**Hand-over after the visit: six-axis piezo nanopositioning stage**

The customer builds inspection microscopes and small lithography tools. Samples and masks must be placed in all six axes under a fixed lens, with light passing through from below. Their present stack of single-axis stages is too tall and wanders.

**Volume and cost:** 200 a year. Works cost up to €4,000 each, without the controller.

**Motion**
- 200 µm of travel in X, Y and Z, and 1 mrad about each axis, each on its own
- Steps of 5 nm, with position read at the moving part
- Lowest resonance above 100 Hz, unloaded
- Scans day and night for years, with no lubrication

**Room**
- Clear light path at least 60 mm square
- No taller than 35 mm; within 180 mm square including fittings on the body, cable bend not counted
- No more than 2 kg with cable and plug

**Loads**
- 45 N of sample and holder, centred
- 25 N upward pull at any fixing hole, when a holder sticks
- 100 N sideways knock at the middle of an edge, without damage

**It must fit**
- An optical table with M6 holes on a 25 mm grid, bolted from above
- Holders fixed with M3 screws; both mounting faces flat within 30 µm
- The customer's controller, 1.3 m away. Its socket is a mixed D-sub 24W7, shell size 5. It has up to eight amplifier channels of -20 to +120 V and six inputs for guarded capacitive probes, and it reads calibration data from a memory in the plug.

**Surroundings**
- Clean room air at 22 ±3 °C; wiped with isopropanol
- Operators touch it while it is live. Protective earth to IEC 61010-1, at most 0.1 Ω.

## Design

## What 200 µm asks of a short ceramic

A multilayer stack grows about 0.12% from -20 to +120 V. Moving 200 µm directly would need 0.2 / 0.0012 = 167 mm of ceramic. That cannot stand in 35 mm of height, and lying down it leaves 13 mm of the footprint for everything else. The stroke must be amplified.

Steps of 5 nm and years of scanning without grease rule out sliding or rolling guides, so everything that moves is guided by parts that bend.

I design for 50 N down, 30 N up and 120 N sideways, a little above the brief. Ceramic bears no tension, so every stack must stay squeezed in all these cases.

## Six axes in 30 mm of height

| Choice | Taken | Rejected, and why |
|---|---|---|
| X, Y and turn | One inner frame, four drives round it like a pinwheel | Nested X and Y frames: two rings round the light path, and still no turn |
| Z and tilts | Four flat levers on the inner frame | Three levers: enough for the motion, but each carries a third more load and the platform sags more |
| Body | Base and in-plane mechanism in one piece, lift levers separate | All in one piece: horizontal wire cuts for the lift levers would also slice the outer walls |
| Metal | Aluminium 7075 | Steel: about 1 kg of milled parts becomes nearly 3 kg, over the limit. Titanium: good flexures, but dearer stock and slower cutting work against the cost aim |
| Finish | Conversion coating that conducts, on base, platform and covers | Anodising: harder, but it insulates, so every joint in the earth path would have to be masked |

Raising one in-plane drive and lowering the opposite one shifts the frame; raising all four turns it. The fourth lift lever uses a channel that the controller already has. Its price is that four pads must be levelled before the platform ties them together.

The table bolts go on a 125 mm square. At 100 mm they would hit the moving frame. The platform's corners are cut off by 27 mm, so a key reaches the bolts from above.

## How much lever

In plane, a 5 × 5 × 45 mm stack gives 54 µm. It pushes 4.5 mm from the pivot, and the push rod sits 29 mm from it: gain 29 / 4.5 = 6.4. I allow 23% for what the flexures absorb, so 54 × 6.44 × 0.77 = 268 µm.

For lift, a 36 mm stack gives 43 µm, the gain is 50 / 7 = 7.1 and the allowance 9%, which gives 280 µm.

More gain costs stiffness by its square. A 950 N, 54 µm stack has 17.6 N/µm, or 0.42 N/µm at the frame. Two drives on about 0.6 kg give 190 Hz before the flexures soften it. A gain of 10 would start from only 120 Hz.

## Necks that turn without wearing

The in-plane pivot is 0.6 mm thick and 3 mm long. At full stroke it turns 0.134 / 29 = 4.6 mrad, which bends it by 71,000 × 0.6 × 0.0046 / 6 = 33 MPa either way, and more at its roots. It leans 9°, close to the line of the stack and spring forces, so it is mainly pulled.

Push rods with 0.5 mm ends drive the frame and give way sideways when another axis moves. Leaves 0.5 mm thick and nearly 18 mm tall carry its weight. Each lift pad hangs on a neck of 3 × 1.2 mm that twists when the platform tilts.

## Keeping the ceramic squeezed

An 80 N spring, 24 mm from the in-plane pivot, puts 80 × 24 / 4.5 = 427 N on the stack. In a lift lever, 51 N at 43 mm gives 51 × 43 / 7 = 313 N.

- **Knock:** 100 N is shared by two drives and takes 50 × 6.44 = 322 N off a stack. About 105 N remains at mid-travel. Where the stack is shortest, the flexures may take up to 0.23 × 27 × 17.6 = 109 N more, but they then also carry 23% of the knock. That leaves 427 - 109 - 0.77 × 322 = 70 N, and about 20 N in my 120 N case.
- **Pull:** 25 N at the outermost hole puts about 22 N on one pad's neck and takes 22 × 7.14 = 157 N off. About 155 N remains.

Stop pins stand 0.2 mm from the frame, beyond its 0.134 mm stroke. Vertical stops close at 0.35 mm, before the 0.5 mm probe gaps do.

## Zero without ground shims

Stacks may differ by 0.2 mm in length. The lever turns that into 1.3 mm, more than its gap. Grinding a shim for each stack is hand work eight times over, so the cost aim favours a screw of 0.35 mm pitch. One degree moves the frame about 5 µm. Its crown bears dry in a cupped cap, so it can neither bend the ceramic nor pull on it. A brass screw locks it and spares the fine thread.

## Reading the platform itself

Three targets hang under the platform. Each faces one probe sideways and one from below, at 0.5 mm. Six readings give six axes, and crosstalk and creep show up directly. One target for two probes saves three lapped parts.

## Pieces and processes at 200 a year

| Piece | Material | Process and what it asks |
|---|---|---|
| Base | 7075-T6 | Milled, lapped, conversion-coated, then wire-cut: cuts go straight through, pocket corners are round |
| Platform | 7075-T6 | Milled both sides, lapped, conversion-coated |
| Lift lever | 7075-T6 | Milled bar, profile wire-cut from the side |
| Covers | 5052-H32 | Laser-cut 1.5 mm sheet, countersunk, conversion-coated |
| Sensor target | 7075-T6 | Milled; two open faces for lapping |
| Stack cap, zero screw | 17-4PH | Turned, aged, contact faces polished |
| Barrel nut | Brass C360 | Turned, cross-tapped |
| Springs | Spring steel | Coiled, ends ground |
| ID board | FR4 | Etched and soldered |

Bought: stacks, probes, pins, screws, washers, cable and gland, plug and hood.

## Order of assembly

1. Press in stop pins and dowels.
2. Fit barrel nuts with their zero screws from the sides, then caps, stacks from below, and return springs.
3. Bond stacks into the lift levers, screw the levers down and fit their springs.
4. Fit probes, gland and wiring.
5. With springs on and 50 V on the stacks, centre the frame and level the pads.
6. Place the platform with its targets on two gauge pins, tighten it and draw the pins.
7. Set the zeros at half load, lock them, then set the stop screws.
8. Fit covers and the earth screw, and calibrate.

## Check against the brief

| Target | Verdict |
|---|---|
| 200 µm in X and Y | 268 µm calculated; to be tested |
| 200 µm in Z | 280 µm calculated, but **missed** across the load range with one fixed zero (see below) |
| 1 mrad about each axis | About 5 mrad about Z, more in tilt, calculated; to be tested |
| 5 nm steps | No sliding guides, and the probes read the platform itself; to be tested |
| Above 100 Hz | About 150 Hz estimated; to be tested |
| Years of scanning | No guides to grease, but the caps rock dry on their crowns; wear there and neck fatigue to be tested |
| 60 mm light path | Met: 65.7 mm at the ends of travel |
| 35 mm; 180 mm square | Met: under 31 mm raised or tilted; 150 × 163 mm with gland |
| 2 kg | Met: 1.45 kg |
| 45 N, 25 N, 100 N | Stacks stay squeezed at mid-travel; ends of travel to be tested |
| Table, holders, controller | Met: 125 mm square, twenty M3 holes, 24W7 plug on 1.5 m of cable |
| Flat within 30 µm | Both faces lapped; to be tested |
| Earth 0.1 Ω | M4 screw with serrated washers. The joints from base to lift levers, platform, targets and all five covers must conduct too, as a chafed lead could put 120 V on a cover. Their faces are bare or have the conductive coating; to be tested |
| Isopropanol | The conversion coating withstands it, but the gaps are open, so a damp cloth only; to be tested |
| 22 ±3 °C | In plane, 21 µm of drift against 34 µm spare; to be tested. The 13 µm left covers under 2 K of self-heating, and the fastest scan puts about 4 W into the stacks: that warming must be worked out before release. In Z it adds to the shortfall |
| €4,000 | Not costed; prices for all parts, stacks and probes first, are needed before release. Served by aluminium, repeated drives, zero screws and shared targets |

Weak spots, some of them still open:

- **Load in Z.** I estimate that 45 N lowers the platform by about 70 µm. Set at half load, that is 35 µm either way, and joint compliance may leave only 33 µm spare. The sensors must be zeroed for each load. Whether the customer can work that way has still to be asked; if not, the lift drives need more stroke.
- **Shared stroke.** Holding 0.5 mrad of turn leaves 268 - 2 × 27 = 214 µm in X and Y.
- **Temperature.** Aluminium outgrows the ceramic: 45 mm × 0.024 µm/mm·K × 6.4 = 7 µm/K at the lever's tip.
- **Power.** Position is held only while the stage is powered.
- **Scratches.** The conversion coating is thin and softer than anodising, so holders will mark the platform. The bare metal still conducts.
- **Transport.** Missed: a lock for the platform is still to be designed. Unpowered and empty, the platform rests 280 × 50 / 140 - 35 = 65 µm below mid-height, and turned by 268 × 50 / 140 / 54 = 1.8 mrad. Lifting it back would need about 45 × 65 / 70 = 42 N and take 42 / 4 × 7.14 = 75 N off each lift stack's 313 N, squeeze that a drop may call for. The lock must therefore hold the platform where it rests, turn included; how, and how firmly in a drop, has to be worked out and tried. The stage must not ship without one.
- **Dust.** There are no seals; the covers give IP20. What the dry crowns shed must be measured against the customer's clean room class, which I have yet to ask for.

The model below has no transport lock. That holds up its release.

design.py (build123d, millimetres) builds the pieces and their assembly, and ends with product, the parts list, where each made piece names the folder of its shop programs. Its other words: bodies: what moves as one, the first standing still; joins: how the copies of a body hold; joints: a tree, each at 0 in the pose drawn; springs: their two ends; order: each copy with the way it comes from, and how far; show: about six seconds of the product at work; stands: false if it is held, hung or bolted down; mounted: what a wall, door or bench holds; carries: the load of its use; yearly: how many are made in a year; spec: the ratings, loads, sizes and flows of such a product; turn: leaves its place by turning; harnesses: wires and cables with their ends, holds and runs, cut to length. Part 1 of 2:

FILE: design.py
"""Six-axis piezo nanopositioning stage, at the middle of its travel (50 V on every stack)."""
from math import cos, degrees, radians, sin, tan

from build123d import *


# The stage is a pinwheel: sizes are given for its right side (x outward, y along it) and repeat every 90 degrees.
SIDES = [Rot(Z=90 * n) for n in range(4)]
REAR = SIDES[1]
SENSED = [SIDES[0], SIDES[2], SIDES[3]]

# Threads: tap drill and clearance hole
CORE = {2: 1.6, 3: 2.5, 4: 3.3, 8: 6.8, 10: 9}
CLEAR = {2: 2.4, 3: 3.4, 6: 6.6}
RUN_OUT = 1.5  # drilled beyond a blind thread
REAM_STOCK, REAM_RUN_OUT, PRESS, SLIP = 0.15, 0.6, -0.01, 0.02  # the fits are for ISO 2338 m6 pins
EDGE = 0.3

# Base
HALF, CORNER, BASE_H = 75, 10, 29
APERTURE, APERTURE_R = 66, 4.5
MOUNT_AT, MOUNT_BORE = 62.5, 11  # for ISO 4762 M6, on table holes at 25
MOUNT_SEAT = 10
GAP = 0.5  # round all that moves
STOP_GAP = 0.35  # pressed down, pulled up or twisted, this closes before a flexure is overstrained or a target meets its probe

# Platform
HEIGHT, PLATFORM_T = 30, 6
PLATFORM_HALF, PLATFORM_CORNER, PLATFORM_PLAY = 70, 27, 0.8
PLATFORM_R = 1.5
PLATFORM_Z = HEIGHT - PLATFORM_T
DECK = PLATFORM_Z - STOP_GAP  # top of the inner frame and its drives
LOAD_HOLES = [(40, -15), (40, 15), (40, 40), (60, -30), (60, 30)]  # M3
LOAD_THREAD, LOAD_DRILLED = 4.4, 5.2  # blind, so that no screw or chip reaches the mechanism
PAD_SCREWS = [(45.5, -37.5), (37.5, -45.5)]
HEAD_BORE, HEAD_DEPTH = 6, 3.3  # for ISO 4762 M3
SETTING_AT, SETTING_DEPTH = (54, 2), 3.5  # two 3 mm gauge pins from below place the platform while it is screwed on

# Covers
SHEET, COVER_PLAY, COUNTERSINK = 1.5, 0.2, 4.4  # ISO 15065, for ISO 2009 M2
COVER_L, COVER_H, COVER_R = 85, 19, 2
COVER_Y, MID_Z = -17.5, BASE_H / 2
COVER_SCREWS = [(y, z) for y in (-25, 25) for z in (-7, 7)]
COVER_THREAD, COVER_DRILLED = 4.2, 5  # in the sides the drill stops short of the lever's cut
BOTTOM_HALF, BOTTOM_CORNER, BOTTOM_R, BOTTOM_SEAT = 73, 31, 5, 2
BOTTOM_WINDOW = APERTURE + 2
BOTTOM_SCREWS = [(70, -34), (70, 20)]
CHANNEL_HALF, CHANNEL_CORNER, CHANNEL_Z = 68, 23.5, 6  # wiring room under the drives

# Piezo stacks, from -20 to 120 V. One end is bonded to its seat; the other has a cupped cap, which bears dry on a zero screw,
# so that nothing can bend the ceramic or pull on it.
STACK_W, STACK_L, LIFT_STACK_L, STRAIN = 5, 45, 36, 0.0012
CAP_D, CAP_T, CUP_R, CUP_DEPTH = 7, 2, 5.5, 0.4
LEAD_Y, GROOVE_W, GROOVE_R = 9, 6, 2.8

# Zero screw, M3 x 0.35: turned by a 1.5 mm bar with the preload on, it centres its lever (5 um a degree), and is then locked
FINE_PITCH, ZERO_L, ZERO_HEAD, CROWN_R, CROWN_H, BAR_HOLE = 0.35, 6, 3, 5, 0.7, 1.5
RELIEF_D, RELIEF_L, TAKE_UP, LOCK_L = 2.5, 1.1, 0.8, 4
BAR_Y, SEAT_Y = CROWN_H + ZERO_HEAD / 2, CROWN_H + ZERO_HEAD + TAKE_UP  # behind the crown

# Flexures. A pivot leans into the line of its load, so that it is only pulled.
LEAF, NECK, PIVOT_T, LIFT_PIVOT_T, SLANT = 0.5, 3, 0.6, 0.8, 9
ROOT_R, WIRE_R = 0.5, 0.15

# Inner frame and in-plane drive: the stack turns the lever, whose tip draws the frame by the rod; a spring turns it back
FRAME, TROUGH_Z = 51, 9.5
STACK_X, STACK_FROM, STACK_SLOT, BLOCK_L = 60.5, -33, 6.5, 3
CROWN_Y = STACK_FROM + STACK_L + CAP_T
PIVOT_X, PIVOT_Y, LEVER_X = 65, -25, 67
ROD_Y, ROD_W, ROD_NECK = -54, 1.5, 6
TIP_Y, LEVER_TAPER = -55, 11
LUG_FROM, LUG_TO = 22, 27
POCKET_W, POCKET_L, POCKET_R, POCKET_Z = 8, 32, 3.2, 18.5  # the stack goes in from below
WINDOW_L, WINDOW_H, THROAT_H = 7, 13, 4.5  # room for the bar's swing, and for the zero screw's shank
WINDOW_Y = CROWN_Y + SEAT_Y - WINDOW_L / 2
NUT_D, NUT_PLAY, NUT_END = 6, 0.03, 3.5
NUT_Y, NUT_L = CROWN_Y + SEAT_Y + NUT_D / 2, NUT_END + 3 / 2 + LOCK_L
RETURN_Y, RETURN_SCREW_L, RETURN_THREAD = -49, 6, 8  # preload spring and its M8 screw
PIN_D, PIN_L, PIN_GAP = 3, 10, 0.2  # pushed sideways, the frame meets a stop pin before a stack goes slack
PIN_AT = (FRAME + PIN_GAP + PIN_D / 2, -5)

# Lift lever: the stack pushes below the pivot, so that the lever raises its pad; a spring presses it down
LIFT_X, LIFT_W, LIFT_H = 41.5, 13, PLATFORM_Z - GAP - TROUGH_Z
LIFT_IN, LIFT_OUT = LIFT_X - LIFT_W / 2, LIFT_X + LIFT_W / 2
LIFT_FROM, LIFT_STACK_Z, LIFT_PIVOT_Z = -21, 4, 11
LIFT_PIVOT_Y = LIFT_FROM + LIFT_STACK_L + CAP_T  # over the crown, so that the cap only rocks on it
PAD_NECK_L, PAD_NECK_W, PAD_NECK_T, NOTCH_R = 4, 3, 1.2, 1.6  # waisted, so that it twists when the platform tilts
PAD_NECK_Y, NOTCH_DEPTH = PAD_NECK_L / 2 - LIFT_IN, 6
PAD_R, LIFT_THREAD = 4, 7.5
FOOT_H, POST_SCREWS = 10, [(4, 27), (-4, 31.7)]
DOWEL_D, DOWEL_L, DOWELS, LOCK_Y = 2, 8, [(-4.5, 23.5), (4.5, 32.5)], 24.5
SLOT_W, SLOT_L, SLOT_R = 12, 4.5, 2.1  # in the trough's floor, for the stack's leads and for the bar
SLOTS = [(LIFT_X, LEAD_Y), (LIFT_X, LIFT_PIVOT_Y + BAR_Y)]
STOP_HOLE, STOP_BORE, STOP_SEAT = 4.2, 8, 6.3  # the stop screw runs free until the platform is pulled up
LIFT_SPRING_Y, LIFT_SPRING_Z, SPRING_HOLE, SPRING_BORE = -26, 2.5, 3.8, 6.2

# Preload springs: outside, wire, active coils, free and fitted length. Each is centred clear of its bore by a recess.
RETURN_SPRING = RETURN_D, _, _, _, RETURN_L = 6.1, 1.1, 7, 16.7, 12  # 80 N, and 430 N on the stack
LIFT_SPRING = LIFT_SPRING_D, _, _, _, LIFT_SPRING_L = 5.5, 0.9, 5, 12.2, 8.5  # 51 N, and 315 N on the stack
RECESS, RECESS_PLAY = 1, 0.1
RETURN_SEAT = HALF - SHEET - RETURN_SCREW_L - RETURN_L

# Sensors: in each of three bays, two probes read one target, along the side and from below, at the middle of their range.
# One stands on a ledge against the far wall, away from the stack's thrust; the other lies against that ledge.
PROBE_W, PROBE_T, PROBE_GAP, PROBE_HOLE = 8, 3, 0.5, 4
BAY_X, BAY_W, BAY_R, BAY_TO, BAY_Z, LEDGE_Z = 63, 12.5, 2.1, 45.5, 11.5, 15.2
LEDGE_Y = BAY_TO - PROBE_T
BAY_STEPS = [(23, BAY_TO, 19), (31, BAY_TO, LEDGE_Z), (31, LEDGE_Y, BAY_Z)]  # from, to, floor
PROBES = [(BAY_X, BAY_TO - PROBE_T / 2), (BAY_X, LEDGE_Y - PROBE_W / 2)]
TARGET_W, TARGET_FOOT_L, TARGET_FOOT_T, TONGUE = 9, 9, 2.5, 0.8
TARGET_Y, TARGET_H = LEDGE_Y - PROBE_GAP - TARGET_W / 2, PLATFORM_Z - BAY_Z - PROBE_T - PROBE_GAP
KEY_W, KEY_L, KEY_DEPTH = 12.4, TARGET_W + 0.04, 1  # the platform's pocket for the target's tongue
TARGET_SCREWS = [(x, -11.2) for x in (-2.3, 2.3)]
TARGET_THREAD, TARGET_DRILLED = 4.1, 4.7

# Rear side: cable exit, earth point, and the screw for the sensors' return
GLAND_Y, EARTH_Y, PORT_Z = 37, 51, 13
GLAND_L, CABLE_D, CABLE_L, EARTH_THREAD = 13, 6, 1500, 7
WELL_X, WELL_W, WELL_L = 62.5, 11, 15  # from the gland down to the wiring room
WASHER_T, SAFETY_T, LUG_T, BOND_AT = 0.8, 0.5, 0.5, (54, -10)

# Plug: mixed D-sub 24W7 in shell size 5 of IEC 60807, for the controller's socket.
# Pins 1 to 8 stacks, 9 to 12 their returns, 13 case, 14 to 17 ID board; 18 to 29 are core and guard of the probes' contacts A1 to A6.
FLANGE_W, FLANGE_H, FLANGE_T, JACK_PITCH, SHELL_W, SHELL_H, SHELL_L = 66.9, 15.4, 0.8, 61.1, 55, 11.9, 6
PIN_PITCH, ROW_PITCH, INSERT_L, SOLDER_CUP_D, SOLDER_CUP_L = 2.77, 2.84, 4, 1.4, 3
PLUG_PINS = [((n - (count - 1) / 2) * PIN_PITCH, row * ROW_PITCH) for row, count in ((-1, 6), (0, 5), (1, 6)) for n in range(count)]
PLUG_COAX = [(way * x, y) for way in (-1, 1) for x, y in ((11.5, -2.2), (16.5, 2.2), (21.5, -2.2))]
HOOD_W, HOOD_L, HOOD_H, HOOD_WALL, HOOD_EAR, HOOD_SCREW = 70, 42, 18, 1.5, 6, (12, -32)
BOARD_W, BOARD_L, BOARD_T, ID_NETS = 13, 14, 1, ["+5V", "SDA", "GND", "SCL"]
PLUG_X, PLUG_Y, COIL_R = 22, 120, 55.5  # the cable lies coiled behind the stage

# Wiring room: where the bundle is glued. Under the levers it lies taut along the fixed wall, 1 mm below them.
WIRE_Z, WALL_X = 3.6, 66.3
TACKS = {"a": (WALL_X, -40, WIRE_Z, 90), "b": (WALL_X, -21, WIRE_Z, 90), "c": (WALL_X, 40, WIRE_Z, 90), "d": (55, 55, WIRE_Z, 135),
         "e": (WALL_X, 18, WIRE_Z, 90), "frame": (49.5, LEAD_Y, 4.5, 0)}  # x, y, z, heading
SPLICE_X, SPLICE_Y = 59, {"right": 22, "rear": 22, "left": -5, "front": -5}
AMPS = 0.1  # a stack swept through its stroke at 100 Hz

# Travel each way from the middle: half the stack's stroke times the lever's gain, less what the flexures take.
# That is 268 um in X and Y and 280 um in Z, for a rated 200 um and 1 mrad; shift and turn share the stroke.
GAIN = (PIVOT_Y - ROD_Y) / (PIVOT_X - STACK_X)
LIFT_GAIN = (LIFT_PIVOT_Y - PAD_NECK_Y) / (LIFT_PIVOT_Z - LIFT_STACK_Z)
SHIFT, RISE = 0.77 * GAIN * STRAIN * STACK_L / 2, 0.91 * LIFT_GAIN * STRAIN * LIFT_STACK_L / 2
TURN, TILT = degrees(SHIFT / -ROD_Y), degrees(RISE / LIFT_X)

SIDE_FACE = Plane.YZ.offset(HALF)
COVER_SEAT = Plane.YZ.offset(HALF - SHEET)


def around(points, z=0, sides=SIDES):
    """Places on the right side, repeated on the others."""
    return [side * Pos(x, y, z) for side in sides for x, y in points]


def on_wall(plane, points, sides=SIDES):
    return [side * plane.location * Pos(y, z) for side in sides for y, z in points]


def span(x0, x1, y0, y1, mode=Mode.ADD):
    return Polygon((x0, y0), (x1, y0), (x1, y1), (x0, y1), align=None, mode=mode)


def octagon(half, corner, radius=0, play=0):
    with BuildSketch() as outline:
        Rectangle(2 * half, 2 * half)
        chamfer(outline.vertices(), corner)
        if radius:
            fillet(outline.vertices(), radius)
        if play:
            offset(amount=play)
    return outline.sketch


def drill_point(d):
    return d / 2 / tan(radians(59))


def blind(size, depth, core, drilled):
    """A hole downward from the origin, tapped or reamed in a deeper drilled one."""
    with BuildPart() as hole:
        with BuildSketch(Plane.XZ):
            Polygon((0, 0), (0, -drilled - drill_point(core)), (core / 2, -drilled), (core / 2, -depth),
                    (size / 2, -depth), (size / 2, 0), align=None)
        revolve(axis=Axis.Z)
    return hole.part


def tapped(size, depth, drilled=None):
    return blind(size, depth, CORE[size], drilled or depth + RUN_OUT)


def reamed(size, depth, fit=0):
    return blind(size + fit, depth, size - REAM_STOCK, depth + REAM_RUN_OUT)


def corners(cut):
    """A wire cut's corners with their radii: generous at the flexures' roots, the wire's own elsewhere."""
    points = [edge @ 0 for edge in cut.outer_wire().order_edges()]
    for before, at, after in zip(points[-1:] + points, points, points[1:] + points[:1]):
        root = cut.is_inside(at + ((before - at).normalized() + (after - at).normalized()) * WIRE_R)
        roomy = min((before - at).length, (after - at).length) > ROOT_R + WIRE_R
        yield round(at.X, 3), round(at.Y, 3), ROOT_R if root and roomy else WIRE_R


def wire_cut(sketch):
    with BuildSketch() as cuts:
        for cut in sketch.faces():
            x, y, radii = zip(*corners(cut))
            with BuildLine():
                FilletPolyline(*zip(x, y), radius=radii, close=True)
            make_face()
    return cuts.sketch


def flexure_cuts():
    """What the wire takes out of the base to free the inner frame, its guides and its four drives."""
    heel, root = PIVOT_Y - NECK / 2, PIVOT_Y + NECK / 2
    guide_in, guide_out = FRAME + GAP, FRAME + GAP + LEAF
    lever_in, arm, throat = guide_out + GAP, STACK_X + STACK_SLOT / 2, STACK_FROM - BLOCK_L - NECK
    with BuildSketch() as linkage:
        lever = Polygon((lever_in, TIP_Y), (LEVER_X - LEVER_TAPER, TIP_Y), (LEVER_X, TIP_Y + LEVER_TAPER),
                        (LEVER_X, heel), (arm, heel), (arm, throat), (lever_in, throat), align=None)
        with Locations((PIVOT_X, PIVOT_Y)):
            Rectangle(PIVOT_T, NECK + 1, rotation=-SLANT)
        span(STACK_X - PIVOT_T / 2, STACK_X + PIVOT_T / 2, throat, throat + NECK)  # input neck
        span(arm - STACK_SLOT + GAP, arm - GAP, throat + NECK, STACK_FROM)  # input block
        with Locations(((LUG_TO + lever_in) / 2, ROD_Y)):  # push rod, thin at both ends
            Rectangle(lever_in - LUG_TO, LEAF)
            Rectangle(lever_in - LUG_TO - 2 * ROD_NECK, ROD_W)
        span(LUG_FROM, LUG_TO, TIP_Y, -FRAME)  # lug of the inner frame
        span(LUG_TO, guide_out, -guide_out, -guide_in)  # corner guide: two leaves at right angles
        span(guide_in, guide_out, -guide_out, -LUG_TO)
    with BuildSketch() as room:
        offset(lever, STOP_GAP, kind=Kind.INTERSECTION, mode=Mode.ADD)
        span(LUG_FROM - STOP_GAP, lever_in, TIP_Y - STOP_GAP, -LUG_TO)
        span(STACK_X, LEVER_X + STOP_GAP, heel, root)
        span(arm - STACK_SLOT, arm, throat, POCKET_R - POCKET_L / 2)
    with BuildSketch() as cuts:
        Rectangle(2 * guide_in, 2 * guide_in)
        with Locations(SIDES):
            add(room.sketch)
            add(linkage.sketch, mode=Mode.SUBTRACT)
        Rectangle(2 * FRAME, 2 * FRAME, mode=Mode.SUBTRACT)
    return cuts.sketch


def in_trough(points, z=0):
    """Places on a lift lever, repeated on the others."""
    return around([(LIFT_X + x, y) for x, y in points], TROUGH_Z + z)


COVER_HOLES = [(COVER_Y + y, MID_Z + z) for y, z in COVER_SCREWS]
TARGET_HOLES = [(BAY_X + x, TARGET_Y + y) for x, y in TARGET_SCREWS]
GLAND, EARTH = on_wall(SIDE_FACE, [(GLAND_Y, PORT_Z), (EARTH_Y, PORT_Z)], [REAR])
FLIP = Rot(X=180)


def make_base():
    with BuildPart() as base:
        extrude(octagon(HALF, CORNER), BASE_H)
        chamfer(base.edges().group_by(Axis.Z)[-1], EDGE)
        with BuildSketch(Plane.XY.offset(DECK)):  # recess for the platform
            add(octagon(PLATFORM_HALF, PLATFORM_CORNER, PLATFORM_R, PLATFORM_PLAY))
        extrude(amount=BASE_H, mode=Mode.SUBTRACT)
        with BuildSketch():
            RectangleRounded(APERTURE, APERTURE, APERTURE_R)
        extrude(amount=DECK, mode=Mode.SUBTRACT)
        chamfer(base.edges(Select.LAST).group_by(Axis.Z)[-1], EDGE)
        with Locations(around([(MOUNT_AT, MOUNT_AT)], BASE_H)):
            CounterBoreHole(CLEAR[6] / 2, MOUNT_BORE / 2, BASE_H - MOUNT_SEAT)

        # Under the platform: trough for the lift levers, sensor bays and reamed pin holes
        with BuildSketch(Plane.XY.offset(TROUGH_Z)):
            RectangleRounded(2 * (LIFT_OUT + GAP), 2 * (LIFT_OUT + GAP), PAD_R + GAP)
            RectangleRounded(2 * (LIFT_IN - GAP), 2 * (LIFT_IN - GAP), APERTURE_R, mode=Mode.SUBTRACT)
        extrude(amount=DECK - TROUGH_Z, mode=Mode.SUBTRACT)
        for start, end, floor in BAY_STEPS:
            with BuildSketch(Plane.XY.offset(floor)), Locations(around([(BAY_X, (start + end) / 2)], sides=SENSED)):
                RectangleRounded(BAY_W, end - start, BAY_R)
            extrude(amount=DECK - floor, mode=Mode.SUBTRACT)
        with Locations(around([PIN_AT], DECK)):
            add(reamed(PIN_D, PIN_L + GAP, PRESS), mode=Mode.SUBTRACT)
        with Locations(in_trough(DOWELS)):
            add(reamed(DOWEL_D, DOWEL_L / 2), mode=Mode.SUBTRACT)
        with Locations(around([SETTING_AT], sides=SIDES[::2])):
            Hole(PIN_D / 2)

        # Underside: cover seat, relief under the inner frame, wiring room, stack pockets, cable well and lead ways
        extrude(octagon(BOTTOM_HALF, BOTTOM_CORNER, BOTTOM_R, COVER_PLAY), BOTTOM_SEAT, mode=Mode.SUBTRACT)
        channel = octagon(CHANNEL_HALF, CHANNEL_CORNER, BOTTOM_R)
        extrude(channel, BOTTOM_SEAT + GAP, mode=Mode.SUBTRACT)
        with BuildSketch():
            add(channel)
            Rectangle(2 * FRAME + GAP, 2 * FRAME + GAP, mode=Mode.SUBTRACT)
            with Locations(around([((LIFT_X + FRAME) / 2, LEAD_Y)])):
                RectangleRounded(FRAME - LIFT_X + GROOVE_W, GROOVE_W, GROOVE_R)
        extrude(amount=CHANNEL_Z, mode=Mode.SUBTRACT)
        with BuildSketch():
            with Locations(around([(STACK_X, 0)])):
                RectangleRounded(POCKET_W, POCKET_L, POCKET_R)
            with Locations(REAR * Pos(WELL_X, GLAND_Y)):
                RectangleRounded(WELL_W, WELL_L, POCKET_R)
        extrude(amount=POCKET_Z, mode=Mode.SUBTRACT)
        with BuildSketch(), Locations(around(SLOTS)):
            RectangleRounded(SLOT_W, SLOT_L, SLOT_R)
        extrude(amount=TROUGH_Z, mode=Mode.SUBTRACT)
        with Locations(around(PROBES, sides=SENSED)):
            Hole(PROBE_HOLE / 2, LEDGE_Z + GAP)
        with Locations(in_trough([*POST_SCREWS, (0, LIFT_SPRING_Y)])):
            Hole(3 / 2)  # M3
        with Locations(in_trough([(0, LOCK_Y)])):
            Hole(CLEAR[3] / 2)
        with Locations([at * FLIP for at in around([(LIFT_X, -LIFT_X)])]):
            CounterBoreHole(STOP_HOLE / 2, STOP_BORE / 2, STOP_SEAT)
        with Locations(around(BOTTOM_SCREWS, BOTTOM_SEAT) + around([BOND_AT], CHANNEL_Z, [REAR])):
            add(FLIP * tapped(2, COVER_THREAD), mode=Mode.SUBTRACT)

        # Sides: cover seat, and behind it the zero screw's window, the seat of its nut and the spring's bore
        with BuildSketch(*on_wall(COVER_SEAT, [(COVER_Y, MID_Z)])):
            RectangleRounded(COVER_L + 2 * COVER_PLAY, COVER_H + 2 * COVER_PLAY, COVER_R + COVER_PLAY)
        extrude(amount=SHEET, mode=Mode.SUBTRACT)
        with BuildSketch(*on_wall(SIDE_FACE, [(WINDOW_Y, MID_Z)])):
            RectangleRounded(WINDOW_L, WINDOW_H, POCKET_R)
        extrude(amount=STACK_X - POCKET_W / 2 - HALF, mode=Mode.SUBTRACT)
        with BuildSketch(*on_wall(SIDE_FACE, [(NUT_Y, MID_Z)])):
            Circle(NUT_D / 2)
            RectangleRounded(WINDOW_L, THROAT_H, SLOT_R, align=(Align.MAX, Align.CENTER))
        extrude(amount=STACK_X - NUT_END - HALF, mode=Mode.SUBTRACT)
        with Locations(on_wall(COVER_SEAT, [(RETURN_Y, MID_Z)])):
            CounterBoreHole(CORE[8] / 2, 8 / 2, RETURN_THREAD, RETURN_SCREW_L + RETURN_L - RECESS)
            Hole((RETURN_D + RECESS_PLAY) / 2, RETURN_SCREW_L + RETURN_L)
        with Locations(on_wall(COVER_SEAT, COVER_HOLES)):
            add(tapped(2, COVER_THREAD, COVER_DRILLED), mode=Mode.SUBTRACT)
        with Locations(GLAND):
            Hole(10 / 2, HALF - WELL_X)  # M10 x 1 for the gland
        with Locations(EARTH):
            add(tapped(4, EARTH_THREAD), mode=Mode.SUBTRACT)

        extrude(wire_cut(flexure_cuts()), DECK, (0, 0, 1), mode=Mode.SUBTRACT)
    return base.part


def make_platform():
    with BuildPart() as platform:
        with BuildSketch():
            add(octagon(PLATFORM_HALF, PLATFORM_CORNER, PLATFORM_R))
            RectangleRounded(APERTURE, APERTURE, APERTURE_R, mode=Mode.SUBTRACT)
        extrude(amount=PLATFORM_T)
        chamfer(platform.edges().group_by(Axis.Z)[-1], EDGE)
        with Locations(around(LOAD_HOLES, PLATFORM_T)):
            CounterBoreHole(CORE[3] / 2, 3 / 2, LOAD_THREAD, LOAD_DRILLED)
        with Locations(around(PAD_SCREWS, PLATFORM_T)):
            CounterBoreHole(CLEAR[3] / 2, HEAD_BORE / 2, HEAD_DEPTH)
        with BuildSketch(), Locations(around([(BAY_X, TARGET_Y)], sides=SENSED)):
            RectangleRounded(KEY_W, KEY_L, NOTCH_R)
        extrude(amount=KEY_DEPTH, mode=Mode.SUBTRACT)
        with Locations(around(TARGET_HOLES, sides=SENSED)):
            add(FLIP * tapped(2, TARGET_THREAD, TARGET_DRILLED), mode=Mode.SUBTRACT)
        with Locations(around([SETTING_AT], sides=SIDES[::2])):
            add(FLIP * reamed(PIN_D, SETTING_DEPTH), mode=Mode.SUBTRACT)
    return platform.part


def lift_cuts():
    """What the wire takes out of a lift lever, seen from the side. From the left: pad, neck, lever, pivot, post."""
    post = LIFT_PIVOT_Y + SEAT_Y
    with BuildSketch() as cuts:
        span(-LIFT_OUT - 1, post, -1, GAP)  # pad and lever clear the floor
        span(-LIFT_IN, LIFT_IN + 1, LIFT_H, LIFT_H + 2)  # lever and post clear the platform
        span(LIFT_FROM, post, 0, LIFT_STACK_Z + STACK_W / 2 + GAP)  # room for the stack
        span(LIFT_PIVOT_Y - ZERO_L, post, 0, LIFT_STACK_Z + CAP_D / 2 + GAP)  # and for its cap and zero screw
        for y, length, thickness, slant in ((PAD_NECK_Y, PAD_NECK_L, PAD_NECK_T, 0), (LIFT_PIVOT_Y, NECK, LIFT_PIVOT_T, SLANT)):
            span(y - length / 2, y + length / 2, 0, LIFT_H)
            with Locations((y, LIFT_PIVOT_Z)):
                Rectangle(length + 1, thickness, rotation=slant, mode=Mode.SUBTRACT)
    return cuts.sketch


def make_lift_lever():
    with BuildPart() as lever:
        with BuildSketch() as outline:
            span(-LIFT_W / 2, LIFT_W / 2, -LIFT_OUT, LIFT_IN - GAP)
            fillet(outline.vertices().group_by(Axis.Y)[0].sort_by(Axis.X)[-1], PAD_R)
        extrude(amount=LIFT_H + GAP)
        with BuildSketch(Plane.XY.offset(LIFT_H + GAP)), Locations((0, PAD_NECK_Y)), GridLocations(PAD_NECK_W + LIFT_W, 0, 2, 1):
            RectangleRounded(LIFT_W, PAD_NECK_L, NOTCH_R)
        extrude(amount=-NOTCH_DEPTH, mode=Mode.SUBTRACT)
        with Locations([(x - LIFT_X, y, LIFT_H + GAP) for x, y in PAD_SCREWS]):
            add(tapped(3, LIFT_THREAD), mode=Mode.SUBTRACT)
        with Locations((0, -LIFT_X)):
            add(FLIP * tapped(3, LIFT_THREAD), mode=Mode.SUBTRACT)
        with Locations((0, LIFT_SPRING_Y, LIFT_H)):
            CounterBoreHole(SPRING_HOLE / 2, SPRING_BORE / 2, LIFT_H - LIFT_SPRING_Z - RECESS)
            Hole((LIFT_SPRING_D + RECESS_PLAY) / 2, LIFT_H - LIFT_SPRING_Z)
        with Locations([(x, y, LIFT_H) for x, y in POST_SCREWS]):
            CounterBoreHole(CLEAR[3] / 2, HEAD_BORE / 2, LIFT_H - FOOT_H)
        with Locations(DOWELS):
            Hole((DOWEL_D + SLIP) / 2)
        with Locations((0, LOCK_Y)):
            add(FLIP * tapped(3, LIFT_STACK_Z), mode=Mode.SUBTRACT)
        with Locations(Pos(0, LIFT_IN, LIFT_STACK_Z) * Rot(X=-90)):
            Hole(3 / 2, LIFT_IN - LIFT_PIVOT_Y)  # M3 x 0.35
        extrude(Plane.YZ * wire_cut(lift_cuts()), LIFT_W, both=True, mode=Mode.SUBTRACT)
    return lever.part


def make_side_cover():
    with BuildPart() as cover:
        with BuildSketch():
            RectangleRounded(COVER_L, COVER_H, COVER_R)
        extrude(amount=SHEET)
        with Locations([(x, y, SHEET) for x, y in COVER_SCREWS]):
            CounterSinkHole(CLEAR[2] / 2, COUNTERSINK / 2, counter_sink_angle=90)
    return cover.part


def make_bottom_cover():
    with BuildPart() as cover:
        with BuildSketch():
            add(octagon(BOTTOM_HALF, BOTTOM_CORNER, BOTTOM_R))
            RectangleRounded(BOTTOM_WINDOW, BOTTOM_WINDOW, APERTURE_R, mode=Mode.SUBTRACT)
        extrude(amount=SHEET)
        with Locations([at * FLIP for at in around(BOTTOM_SCREWS)]):
            CounterSinkHole(CLEAR[2] / 2, COUNTERSINK / 2, counter_sink_angle=90)
    return cover.part


def make_target():
    with BuildPart() as target:
        with BuildSketch(Plane.YZ):
            span(-TARGET_W / 2, TARGET_W / 2, -TARGET_H, TONGUE)
            span(-TARGET_W / 2 - TARGET_FOOT_L, 0, -TARGET_FOOT_T, 0)
        extrude(amount=TARGET_W / 2, both=True)
        with Locations(TARGET_SCREWS):
            Hole(CLEAR[2] / 2)
    return target.part


def make_id_board():
    with BuildPart() as board:
        with BuildSketch():
            Rectangle(BOARD_L, BOARD_W)
        extrude(amount=BOARD_T)
    return board.part


def square_block(width, length):
    with BuildPart() as block:
        with BuildSketch():
            Rectangle(width, width)
        extrude(amount=length)
    return block.part


def ring(outer, bore, length):
    with BuildPart() as part:
        with BuildSketch():
            Circle(outer / 2)
            Circle(bore / 2, mode=Mode.SUBTRACT)
        extrude(amount=length)
    return part.part


def make_stack_cap():
    with BuildPart() as cap:
        with BuildSketch(Plane.XZ):
            span(0, CAP_D / 2, -CAP_T, CUP_DEPTH)
            with Locations((0, CUP_R)):
                Circle(CUP_R, mode=Mode.SUBTRACT)
        revolve(axis=Axis.Z)
    return cap.part


def make_zero_screw():
    shoulder = CROWN_H + ZERO_HEAD
    with BuildPart() as screw:
        with BuildSketch(Plane.XZ):
            with Locations((0, CROWN_R)):
                Circle(CROWN_R)
            span(0, CAP_D / 2, 0, CROWN_H, Mode.INTERSECT)
            span(0, CAP_D / 2, CROWN_H, shoulder)
            span(0, RELIEF_D / 2, shoulder, shoulder + RELIEF_L)
            span(0, 3 / 2, shoulder + RELIEF_L, shoulder + ZERO_L)
        revolve(axis=Axis.Z)
        chamfer(screw.edges().sort_by(Axis.Z)[-1], EDGE)
        with Locations([Pos(Z=BAR_Y) * Rot(Z=45 * n) * Rot(Y=90) for n in range(4)]):
            Hole(BAR_HOLE / 2)
    return screw.part


def make_barrel_nut():
    with BuildPart() as nut:
        with BuildSketch(Plane.XY.offset(-NUT_END)):
            Circle((NUT_D - NUT_PLAY) / 2)
        extrude(amount=NUT_L)
        chamfer(nut.edges().sort_by(Axis.Z)[-1], EDGE)
        with Locations(Rot(X=90)):
            Hole(3 / 2)  # M3 x 0.35
        with Locations((0, 0, NUT_L - NUT_END)):
            Hole(3 / 2, LOCK_L + 0.7)  # M3 for the lock screw
    return nut.part


def make_pin(d, length):  # ISO 2338
    with BuildPart() as pin:
        with BuildSketch():
            Circle(d / 2)
        extrude(amount=length)
        chamfer(pin.edges().filter_by(GeomType.CIRCLE), d / 10)
    return pin.part


def spring(outer, wire, coils, free, fitted):
    return ring(outer, outer - 2 * wire, fitted)


def make_return_spring():
    return spring(*RETURN_SPRING)


def make_lift_spring():
    return spring(*LIFT_SPRING)


def make_cap_screw(d, length):  # ISO 4762
    head, key = {2: (3.8, 1.5), 3: (5.5, 2.5)}[d]
    with BuildPart() as screw:
        with BuildSketch(Plane.XZ):
            span(0, d / 2, -length, 0)
            span(0, head / 2, 0, d)
        revolve(axis=Axis.Z)
        chamfer(screw.edges().sort_by(Axis.Z)[-1], d / 10)
        with BuildSketch(Plane.XY.offset(d)):
            RegularPolygon(key / 2, 6, major_radius=False)
        extrude(amount=-0.55 * d, mode=Mode.SUBTRACT)
    return screw.part


def make_cover_screw(d=2, length=5, head=3.8, slot=0.5):  # ISO 2009
    with BuildPart() as screw:
        with BuildSketch(Plane.XZ):
            Polygon((0, 0), (0, -length), (d / 2, -length), (d / 2, (d - COUNTERSINK) / 2), (head / 2, (head - COUNTERSINK) / 2),
                    (head / 2, 0), align=None)
        revolve(axis=Axis.Z)
        Box(COUNTERSINK, slot, 2 * slot, rotation=(0, 0, -50), mode=Mode.SUBTRACT)
    return screw.part


def make_set_screw(d, length):  # ISO 4026
    with BuildPart() as screw:
        with BuildSketch():
            Circle(d / 2)
        extrude(amount=-length)
        with BuildSketch():
            RegularPolygon(d / 4, 6, major_radius=False)
        extrude(amount=-0.4 * length, mode=Mode.SUBTRACT)
    return screw.part


def make_earth_screw(d=4, length=8, head=8, head_h=3.1):  # ISO 7045
    with BuildPart() as screw:
        with BuildSketch(Plane.XZ):
            span(0, d / 2, -length, 0)
            span(0, head / 2, 0, head_h)
        revolve(axis=Axis.Z)
        fillet(screw.edges().sort_by(Axis.Z)[-1], head_h / 2)
        with Locations((0, 0, head_h)), Locations(SIDES[:2]):
            Box(d, d / 4, d, mode=Mode.SUBTRACT)
    return screw.part


def make_gland(thread=10, thread_l=5, flats=12, collar=3, nut=8):
    with BuildPart() as gland:
        with BuildSketch(Plane.XY.offset(GLAND_L - nut)):
            RegularPolygon(flats / 2, 6, major_radius=False)
        extrude(amount=nut)
        chamfer(gland.edges().group_by(Axis.Z)[-1], 1)
        with BuildSketch():
            RegularPolygon(flats / 2, 6, major_radius=False)
        extrude(amount=collar)
        Cylinder(thread / 2, 2 * thread_l)
        Hole(CABLE_D / 2)
    return gland.part


def make_plug(wall=0.4, pin=1, coax=3.6, jack=2.8, jack_head=4.5):
    with BuildPart() as plug:
        with BuildSketch():
            RectangleRounded(FLANGE_W, FLANGE_H, 1)
        extrude(amount=FLANGE_T)
        with BuildSketch(Plane.XY.offset(-INSERT_L)) as shell:
            Trapezoid(SHELL_W, SHELL_H, 80)
            fillet(shell.vertices(), 2.5)
        extrude(amount=INSERT_L + FLANGE_T + SHELL_L)
        with BuildSketch(Plane.XY.offset(FLANGE_T)):
            offset(shell.sketch_local, -wall, mode=Mode.ADD)
        extrude(amount=SHELL_L, mode=Mode.SUBTRACT)
        jacks = [(way * JACK_PITCH / 2, 0) for way in (-1, 1)]  # captive, 4-40 UNC
        for places, d, start, end in ((PLUG_PINS, pin, 0, SHELL_L), (PLUG_PINS, SOLDER_CUP_D, -INSERT_L - SOLDER_CUP_L, 0),
                                      (PLUG_COAX, coax, -INSERT_L - SOLDER_CUP_L, SHELL_L),
                                      (jacks, jack, -HOOD_EAR, SHELL_L - 1), (jacks, jack_head, -2 * HOOD_EAR, -HOOD_EAR)):
            with BuildSketch(Plane.XY.offset(start)), Locations(places):
                Circle(d / 2)
            extrude(amount=end - start)
    return plug.part


def make_hood():  # one of two like halves
    side, tail = SHELL_W / 2 + GAP, HOOD_SCREW[0]
    with BuildPart() as hood:
        with BuildSketch() as outline:
            Polygon((-side, 0), (-side, -HOOD_L / 2), (-tail, -HOOD_L), (tail, -HOOD_L), (side, -HOOD_L / 2), (side, 0), align=None)
        with BuildSketch():
            span(-HOOD_W / 2, HOOD_W / 2, -HOOD_EAR, FLANGE_T + GAP)
        extrude(amount=-HOOD_H / 2)
        with BuildSketch():
            offset(outline.sketch, -HOOD_WALL, mode=Mode.ADD)
            span(-side, side, -HOOD_L, HOOD_SCREW[1] + HEAD_BORE / 2 + 1, Mode.SUBTRACT)
            span(-side, side, -INSERT_L - GAP, FLANGE_T + GAP)
        extrude(amount=HOOD_WALL - HOOD_H / 2, mode=Mode.SUBTRACT)
        with Locations((0, FLANGE_T / 2)):
            Box(FLANGE_W, FLANGE_T, FLANGE_H, mode=Mode.SUBTRACT)
        with Locations(Plane.XZ):
            Hole(CABLE_D / 2)
            with GridLocations(JACK_PITCH, 0, 2, 1):
                Hole(CLEAR[3] / 2)
        with Locations(HOOD_SCREW):
            Hole(3 / 2)  # M3
        with Locations(Pos(-tail, HOOD_SCREW[1], -HOOD_H / 2) * FLIP):
            CounterBoreHole(CLEAR[3] / 2, HEAD_BORE / 2, HEAD_DEPTH)
    return hood.part

# Drives 1 to 4 move the inner frame, 5 to 8 the lift levers. Each place is at its zero screw's crown, with z along the stack.
CROWNS = [at * Rot(X=-90) for at in around([(STACK_X, CROWN_Y)], MID_Z) + in_trough([(0, LIFT_PIVOT_Y)], LIFT_STACK_Z)]
NUTS = on_wall(Plane.YZ.offset(STACK_X), [(NUT_Y, MID_Z)])
HOODS = [Pos(PLUG_X, PLUG_Y, HOOD_H / 2) * Rot(Z=-90) * Rot(Y=turn) for turn in (0, 180)]
BOARD_AT = Pos(-PIN_PITCH, -INSERT_L - BOARD_L / 2, ROW_PITCH + SOLDER_CUP_D / 2 + BOARD_T) * Rot(Z=90) * FLIP

if __name__ == "__main__":
    lift_lever, side_cover, target = make_lift_lever(), make_side_cover(), make_target()
    stack, lift_stack, probe = square_block(STACK_W, STACK_L), square_block(STACK_W, LIFT_STACK_L), square_block(PROBE_W, PROBE_T)
    stack_cap, zero_screw, barrel_nut = make_stack_cap(), make_zero_screw(), make_barrel_nut()
    return_spring, lift_spring = make_return_spring(), make_lift_spring()
    stop_pin, dowel, cover_screw = make_pin(PIN_D, PIN_L), make_pin(DOWEL_D, DOWEL_L), make_cover_screw()
    set_screw, lock_screw = make_set_screw(8, RETURN_SCREW_L), make_set_screw(3, LOCK_L)
    m2x4, m2x6 = (make_cap_screw(2, length) for length in (4, 6))
    m3x8, m3x10, m3x12, m3x16 = (make_cap_screw(3, length) for length in (8, 10, 12, 16))
    washer, safety_washer, hood = ring(9, 4.3, WASHER_T), ring(7, 4.3, SAFETY_T), make_hood()
    assembly = Compound(children=[
        Location() * make_base(),  # Base-1
        Pos(Z=PLATFORM_Z) * make_platform(),  # Platform-1
        Pos(Z=BOTTOM_SEAT - SHEET) * make_bottom_cover(),  # Bottom cover-1
        *[at * side_cover for at in on_wall(COVER_SEAT, [(COVER_Y, MID_Z)])],  # Side cover
        *[at * lift_lever for at in in_trough([(0, 0)])],  # Lift lever
        *[at * Pos(Z=-CAP_T - STACK_L) * stack for at in CROWNS[:4]],  # Piezo stack
        *[at * Pos(Z=-CAP_T - LIFT_STACK_L) * lift_stack for at in CROWNS[4:]],  # Lift piezo stack
        *[at * stack_cap for at in CROWNS],  # Stack cap
        *[at * zero_screw for at in CROWNS],  # Zero screw
        *[at * Rot(Z=90) * barrel_nut for at in NUTS],  # Barrel nut
        *[at * Pos(Z=NUT_L - NUT_END) * lock_screw for at in NUTS],  # Lock screw
        *[at * FLIP * lock_screw for at in in_trough([(0, LOCK_Y)], LIFT_STACK_Z - 3 / 2 - LOCK_L)],  # Lock screw
        *[at * stop_pin for at in around([PIN_AT], DECK - GAP - PIN_L)],  # Stop pin
        *[at * dowel for at in in_trough(DOWELS, -DOWEL_L / 2)],  # Dowel
        *[at * return_spring for at in on_wall(Plane.YZ.offset(RETURN_SEAT), [(RETURN_Y, MID_Z)])],  # Return spring
        *[at * lift_spring for at in in_trough([(0, LIFT_SPRING_Y)], LIFT_SPRING_Z)],  # Lift spring
        *[at * set_screw for at in on_wall(COVER_SEAT, [(RETURN_Y, MID_Z)])],  # Preload set screw
        *[at * m3x16 for at in in_trough([(0, LIFT_SPRING_Y)], LIFT_SPRING_Z + LIFT_SPRING_L)],  # Preload screw
        *[at * m3x16 for at in in_trough(POST_SCREWS, FOOT_H)],  # Post screw
        *[at * FLIP * m3x10 for at in around([(LIFT_X, -LIFT_X)], STOP_SEAT - STOP_GAP)],  # Stop screw
        *[at * m3x8 for at in around(PAD_SCREWS, HEIGHT - HEAD_DEPTH)],  # Platform screw
        *[at * target for at in around([(BAY_X, TARGET_Y)], PLATFORM_Z, SENSED)],  # Sensor target
        *[at * FLIP * m2x6 for at in around(TARGET_HOLES, PLATFORM_Z - TARGET_FOOT_T, SENSED)],  # Target screw
        *[at * Rot(X=90) * probe for at in around([(BAY_X, BAY_TO)], LEDGE_Z + PROBE_W / 2, SENSED)],  # Side probe
        *[at * probe for at in around(PROBES[1:], BAY_Z, SENSED)],  # Floor probe
        *[at * cover_screw for at in on_wall(SIDE_FACE, COVER_HOLES)],  # Cover screw
        *[at * FLIP * cover_screw for at in around(BOTTOM_SCREWS, BOTTOM_SEAT - SHEET)],  # Cover screw
        REAR * Pos(*BOND_AT, CHANNEL_Z - LUG_T) * FLIP * m2x4,  # Bond screw-1
        GLAND * make_gland(),  # Cable gland-1
        *[EARTH * Pos(Z=z) * safety_washer for z in (0, SAFETY_T + 2 * WASHER_T)],  # Safety washer
        *[EARTH * Pos(Z=SAFETY_T + z) * washer for z in (0, WASHER_T)],  # Earth washer
        EARTH * Pos(Z=2 * (SAFETY_T + WASHER_T)) * make_earth_screw(),  # Earth screw-1
        HOODS[1] * Rot(X=-90) * make_plug(),  # Plug-1
        HOODS[0] * BOARD_AT * make_id_board(),  # ID board-1
        *[at * hood for at in HOODS],  # Plug hood
        *[at * Pos(*HOOD_SCREW, HOOD_H / 2 - HEAD_DEPTH) * m3x12 for at in HOODS],  # Hood screw
    ])


def copies(name, first, last):
    return [f"{name}-{n}" for n in range(first, last + 1)]


def spot(side, x, y, z=0):
    """A point or direction of the right side, on another side."""
    return [round(v, 3) for v in (side * Pos(x, y, z)).position]


def put(names, way, travel=30):
    return {"put": names, "from": way, "travel": travel}


def seated(n, side):
    """The cap is held on its screw's crown while stack n slides in from below; the screw clamps both while their adhesive cures."""
    return [{"put": [f"Stack cap-{n}"], "path": [spot(side, 0, -1), [0, 0, -30]]}, put([STACKS[n]], DOWN)]


def lead(copy, side, x, y, z):
    """A unit's own lead: its free end is threaded as the unit goes in, and spliced afterward."""
    return {"on": copy, "by": "lead", "at": spot(side, x, y, z), "out": DOWN, "row": spot(side, 1, 0)}


def coil(turns=4.75, lay=CABLE_D + 0.3):
    """The cable behind the stage: wound inward on top, and outward again on the floor."""
    points = [[-GLAND_Y, PLUG_Y, HOOD_H / 2 + CABLE_D]]
    for n in range(round(8 * turns) + 1):
        angle, to_middle = radians(45 * n), turns / 2 - n / 8
        r, layer = COIL_R - lay * (turns / 2 - abs(to_middle)), min(max(0.5 + 2 * to_middle, 0), 1)
        points.append([r * cos(angle) - GLAND_Y - COIL_R, r * sin(angle) + PLUG_Y + COIL_R, CABLE_D / 2 + lay * layer])
    return points


def harness():
    """The cable's cores run both ways round the wiring room. On each side they meet the stacks' and probes' own leads
    in a row of solder sleeves, coaxial ones for the probes, which lies open once the bottom cover is off."""
    ends = {"plug": {"on": "Plug-1", "drawn": "Plug hood-1", "by": "D-sub 29", "at": [PLUG_X - HOOD_L, PLUG_Y, HOOD_H / 2], "out": LEFT,
                     "fitted_in_place": True},  # once the cable is through the gland
            "jacket": {"by": "strip", "at": spot(REAR, CHANNEL_HALF, GLAND_Y, PORT_Z), "along": FRONT},
            "case": {"on": "Bond screw-1", "by": "ring M2", "at": spot(REAR, *BOND_AT, CHANNEL_Z), "out": LEFT, "row": DOWN}}
    holds = {"gland": {"by": "Cable gland-1", "at": spot(REAR, HALF + GLAND_L / 2, GLAND_Y, PORT_Z), "along": BACK}}
    runs = [["jacket", 13.5, "gland"], {"via": ["gland", CABLE_L, *coil(), "plug"], "dressed": True},
            ["jacket", 31, "rear d", 20, "left a", 19.2, "left b", 62, "left c", 21, "left d", 20, "front a", 19.2, "front b", 20, "front"],
            ["jacket", 28, "rear e", 40, "rear b", 19.2, "rear a", 20, "right d", 21, "right c", 21, "right"],
            ["left b", 20, "left"], ["jacket", 24, "rear"], ["rear", 23, "case"]]
    leads, coaxes = [], []
    cores = [(f"PZT{k}+", f"{NAMES[(k - 1) % 4]}.{1 if k <= 4 else 2}", "red") for k in STACKS]
    cores += [(f"PZT{n}-", f"{name}.3", "black") for n, name in enumerate(NAMES, 1)] + [("CASE", "case.1", "brown")]
    for n, (name, side) in enumerate(zip(NAMES, SIDES), 1):
        ends[name] = {"by": "splice", "at": spot(side, SPLICE_X, SPLICE_Y[name], WIRE_Z), "along": spot(side, 0, 1),
                      "row": spot(side, 1, 0), "pitch": 1.4, "fitted_in_place": True}
        for k, x, z, pin in ((n, STACK_X, MID_Z, 1), (n + 4, LIFT_X, TROUGH_Z + LIFT_STACK_Z, 2)):
            ends[f"stack{k}"] = {**lead(STACKS[k], side, x, LEAD_Y, z - STACK_W / 2), "pitch": STACK_W}  # on opposite faces
            leads += [(f"PZT{k}+", f"stack{k}.1", f"{name}.{pin}", "red"), (f"PZT{n}-", f"stack{k}.2", f"{name}.3", "black")]
        runs += [[name, 19, f"stack{n}"], [name, 20, f"{name} frame", 13, f"stack{n + 4}"]]  # slack across the moving gap
        holds |= {f"{name} {key}": {"by": "glue", "on": "Base-1", "at": spot(side, x, y, z), "along": spot(side * Rot(Z=heading), 1, 0)}
                  for key, (x, y, z, heading) in TACKS.items() if any(f"{name} {key}" in run for run in runs)}
    pins = [[net, str(pin), str(pin), colour, AMPS] for pin, (net, _, colour) in enumerate(cores, 1)]
    leads += [(net, f"jacket.{pin}", end, colour) for pin, (net, end, colour) in enumerate(cores, 1)]
    for n, side in enumerate(SENSED, 1):
        name = NAMES[SIDES.index(side)]
        for k, copy, (x, y), z, first in ((n, "Side probe", PROBES[0], LEDGE_Z, 4), (n + 3, "Floor probe", PROBES[1], BAY_Z, 6)):
            ends[f"probe{k}"] = lead(f"{copy}-{n}", side, x, y, z)
            runs.append([name, round(y - SPLICE_Y[name] + z - WIRE_Z), f"probe{k}"])
            line = [(f"{net}{k}", str(len(pins) + len(ID_NETS) + 1 + i), str(first + i), str(1 + i)) for i, net in enumerate(("SENSE", "GUARD"))]
            pins += [[net, pin, pin, "grey", AMPS] for net, pin, _, _ in line]
            coaxes += [{"kind": "micro coax", "d": 0.81, "from": start, "to": end,
                        "cores": [[net, way[i], way[i + 1], "grey", AMPS] for net, *way in line]}
                       for i, (start, end) in enumerate((("jacket", name), (name, f"probe{k}")))]
    cable = {"kind": "screened hybrid cable, 13 cores and 6 coaxial lines", "d": CABLE_D, "from": "plug", "to": "jacket", "cores": pins}
    return {"name": "Stage", "after": "Cable gland-1", "ends": ends, "holds": holds, "runs": runs, "cables": [cable, *coaxes],
            "wires": [[net, start, end, f"AWG32 PTFE {colour}", AMPS] for net, start, end, colour in leads]}


UP, DOWN, BACK, FRONT, RIGHT, LEFT = [0, 0, 1], [0, 0, -1], [0, 1, 0], [0, -1, 0], [1, 0, 0], [-1, 0, 0]
NAMES = ["right", "rear", "left", "front"]
OUTWARD = {n: spot(side, 1, 0) for n, side in enumerate(SIDES, 1)}
STACKS = dict(enumerate(copies("Piezo stack", 1, 4) + copies("Lift piezo stack", 1, 4), 1))
CENTRE = [0, 0, TROUGH_Z + LIFT_PIVOT_Z]
COATED = "aluminium"  # with a conversion coating that conducts, so that every joint earths its piece
PIEZO = {"material": "ceramic PZT", "finish": "#c8a050 plastic"}
PROBE = {"material": "stainless steel 304", "finish": "stainless steel", "grams": 1.5}

product = {
    "name": "Six-axis piezo nanopositioning stage",
    "yearly": 200,
    "pieces": {
        "Base": {"folder": "base", "material": "aluminium 7075-T6", "finish": COATED},
        "Platform": {"folder": "platform", "material": "aluminium 7075-T6", "finish": COATED},
        "Lift lever": {"folder": "lift_lever", "material": "aluminium 7075-T6", "finish": "aluminium"},
        "Side cover": {"folder": "side_cover", "material": "aluminium 5052-H32", "finish": COATED},
        "Bottom cover": {"folder": "bottom_cover", "material": "aluminium 5052-H32", "finish": COATED},
        "Sensor target": {"folder": "target", "material": "aluminium 7075-T6", "finish": "aluminium"},
        "Stack cap": {"folder": "stack_cap", "material": "stainless steel 17-4PH", "finish": "stainless steel"},
        "Zero screw": {"folder": "zero_screw", "material": "stainless steel 17-4PH", "finish": "stainless steel"},
        "Barrel nut": {"folder": "barrel_nut", "material": "brass C360", "finish": "brass"},
        "Return spring": {"folder": "return_spring", "material": "spring steel", "finish": "steel"},
        "Lift spring": {"folder": "lift_spring", "material": "spring steel", "finish": "steel"},
        "ID board": {"folder": "id_board", "material": "FR4", "finish": "green plastic"},
        "Piezo stack": {"bought": "multilayer piezo stack actuator 5 x 5 x 45 with leads, -20 to 120 V, 54 um, 950 N, 3.7 uF",
                        **PIEZO, "grams": 9},
        "Lift piezo stack": {"bought": "multilayer piezo stack actuator 5 x 5 x 36 with leads, -20 to 120 V, 43 um, 950 N, 3.1 uF",
                             **PIEZO, "grams": 7},
        "Side probe": {"bought": "guarded capacitive sensor probe 8 x 8 x 3, range 1 mm, lead from its edge", **PROBE},
        "Floor probe": {"bought": "guarded capacitive sensor probe 8 x 8 x 3, range 1 mm, lead from its back", **PROBE},
        "Stop pin": {"bought": "ISO2338 3x10", "finish": "stainless steel"},
        "Dowel": {"bought": "ISO2338 2x8", "finish": "stainless steel"},
        "Platform screw": {"bought": "ISO4762 M3x8", "finish": "stainless steel"},
        "Stop screw": {"bought": "ISO4762 M3x10", "finish": "stainless steel"},
        "Post screw": {"bought": "ISO4762 M3x16", "finish": "stainless steel"},
        "Preload screw": {"bought": "ISO4762 M3x16", "finish": "stainless steel"},
        "Preload set screw": {"bought": "ISO4026 M8x6", "finish": "stainless steel"},
        "Lock screw": {"bought": "ISO4026 M3x4", "material": "brass C360", "finish": "brass"},  # soft, to spare the fine thread
        "Target screw": {"bought": "ISO4762 M2x6", "finish": "stainless steel"},
        "Bond screw": {"bought": "ISO4762 M2x4", "finish": "stainless steel"},
        "Hood screw": {"bought": "ISO4762 M3x12", "finish": "stainless steel"},
        "Cover screw": {"bought": "slotted countersunk screw ISO 2009 M2 x 5", "material": "stainless steel 304",
                        "finish": "stainless steel", "grams": 0.15,
                        "threads": [{"male": True, "d": 2, "pitch": 0.4, "from": [0, 0, -1.2], "to": [0, 0, -5]}]},
        "Cable gland": {"bought": "EMC cable gland M10 x 1 for 4 to 6.5 mm, nickel-plated brass", "material": "brass C360",
                        "finish": "nickel", "grams": 10,
                        "threads": [{"male": True, "d": 10, "pitch": 1, "from": [0, 0, 0], "to": [0, 0, -5]}]},
        "Plug": {"bought": "mixed D-sub plug 24W7 with 6 coaxial contacts and jack screws, 250 V", "material": "brass C360",
                 "finish": "nickel", "grams": 30},
        "Plug hood": {"bought": "half of a die-cast D-sub hood, shell size 5, for 6 mm cable", "material": "zinc", "finish": "nickel",
                      "grams": 50, "threads": [{"male": False, "d": 3, "pitch": 0.5, "from": [*HOOD_SCREW, 0],
                                                "to": [*HOOD_SCREW, -HOOD_H / 2]}]},
        "Earth screw": {"bought": "ISO7045 M4x8", "finish": "stainless steel"},
        "Earth washer": {"bought": "ISO7089 M4", "finish": "stainless steel"},
        "Safety washer": {"bought": "serrated safety washer 4.3 x 7 x 0.5", "material": "spring steel", "finish": "zinc steel", "grams": 0.1},
    },
    "bodies": {
        "base": ["Base-1"],
        "x drive": ["Return spring-1", "Return spring-3"],
        "y drive": ["Return spring-2", "Return spring-4"],
        "z drive": copies("Lift spring", 1, 4),
        "platform": ["Platform-1", *copies("Platform screw", 1, 8), *copies("Sensor target", 1, 3), *copies("Target screw", 1, 6),
                     *copies("Lift lever", 1, 4), *copies("Stop screw", 1, 4), *copies("Lift piezo stack", 1, 4),
                     *copies("Stack cap", 5, 8), *copies("Zero screw", 5, 8), *copies("Lock screw", 5, 8)],
    },
    "joints": [
        {"name": "x", "type": "slide", "on": "base", "moves": "x drive", "at": CENTRE, "axis": RIGHT, "range": [-SHIFT, SHIFT]},
        {"name": "y", "type": "slide", "on": "x drive", "moves": "y drive", "at": CENTRE, "axis": BACK, "range": [-SHIFT, SHIFT]},
        {"name": "z", "type": "slide", "on": "y drive", "moves": "z drive", "at": CENTRE, "axis": UP, "range": [-RISE, RISE]},
        {"name": "angle", "type": "ball", "on": "z drive", "moves": "platform", "at": CENTRE, "axis": UP,
         "range": {"tilt": [-TILT, TILT], "lean": [-TILT, TILT], "turn": [-TURN, TURN]}},
    ],
    # A return spring presses from its set screw on a lever that is cut in the base. A lift lever bends at its necks, from post to pad.
    "springs": [entry for n, side in enumerate(SIDES, 1) for entry in (
        {"copy": f"Return spring-{n}", "from": ["base", spot(side, RETURN_SEAT + RETURN_L, RETURN_Y, MID_Z)],
         "to": ["base", spot(side, RETURN_SEAT, RETURN_Y, MID_Z)]},
        {"copy": f"Lift spring-{n}", "from": ["base", spot(side, LIFT_X, LIFT_SPRING_Y, TROUGH_Z + LIFT_SPRING_Z + LIFT_SPRING_L)],
         "to": ["platform", spot(side, LIFT_X, LIFT_SPRING_Y, TROUGH_Z + LIFT_SPRING_Z)]},
        {"copy": f"Lift lever-{n}", "from": ["base", spot(side, LIFT_X, LOCK_Y, TROUGH_Z)],
         "to": ["platform", spot(side, LIFT_X, -LIFT_X, PLATFORM_Z)]})],
    "joins": [
        *[[name, other, "glue"] for n, name in STACKS.items() for other in (f"Stack cap-{n}", f"Lift lever-{n - 4}" if n > 4 else "Base-1")],
        *[[name, "Base-1", "glue"] for name in copies("Barrel nut", 1, 4) + copies("Side probe", 1, 3) + copies("Floor probe", 1, 3)],
        *[[name, "Base-1", "press"] for name in copies("Stop pin", 1, 4) + copies("Dowel", 1, 8)],
        ["ID board-1", "Plug-1", "solder"],
        # Screws that are set once, and not tightened, are thread-locked
        *[[f"Stop screw-{n}", f"Lift lever-{n}", "glue"] for n in OUTWARD],
        *[[name, "Base-1", "glue"] for name in copies("Preload screw", 1, 4) + copies("Preload set screw", 1, 4)],
    ],
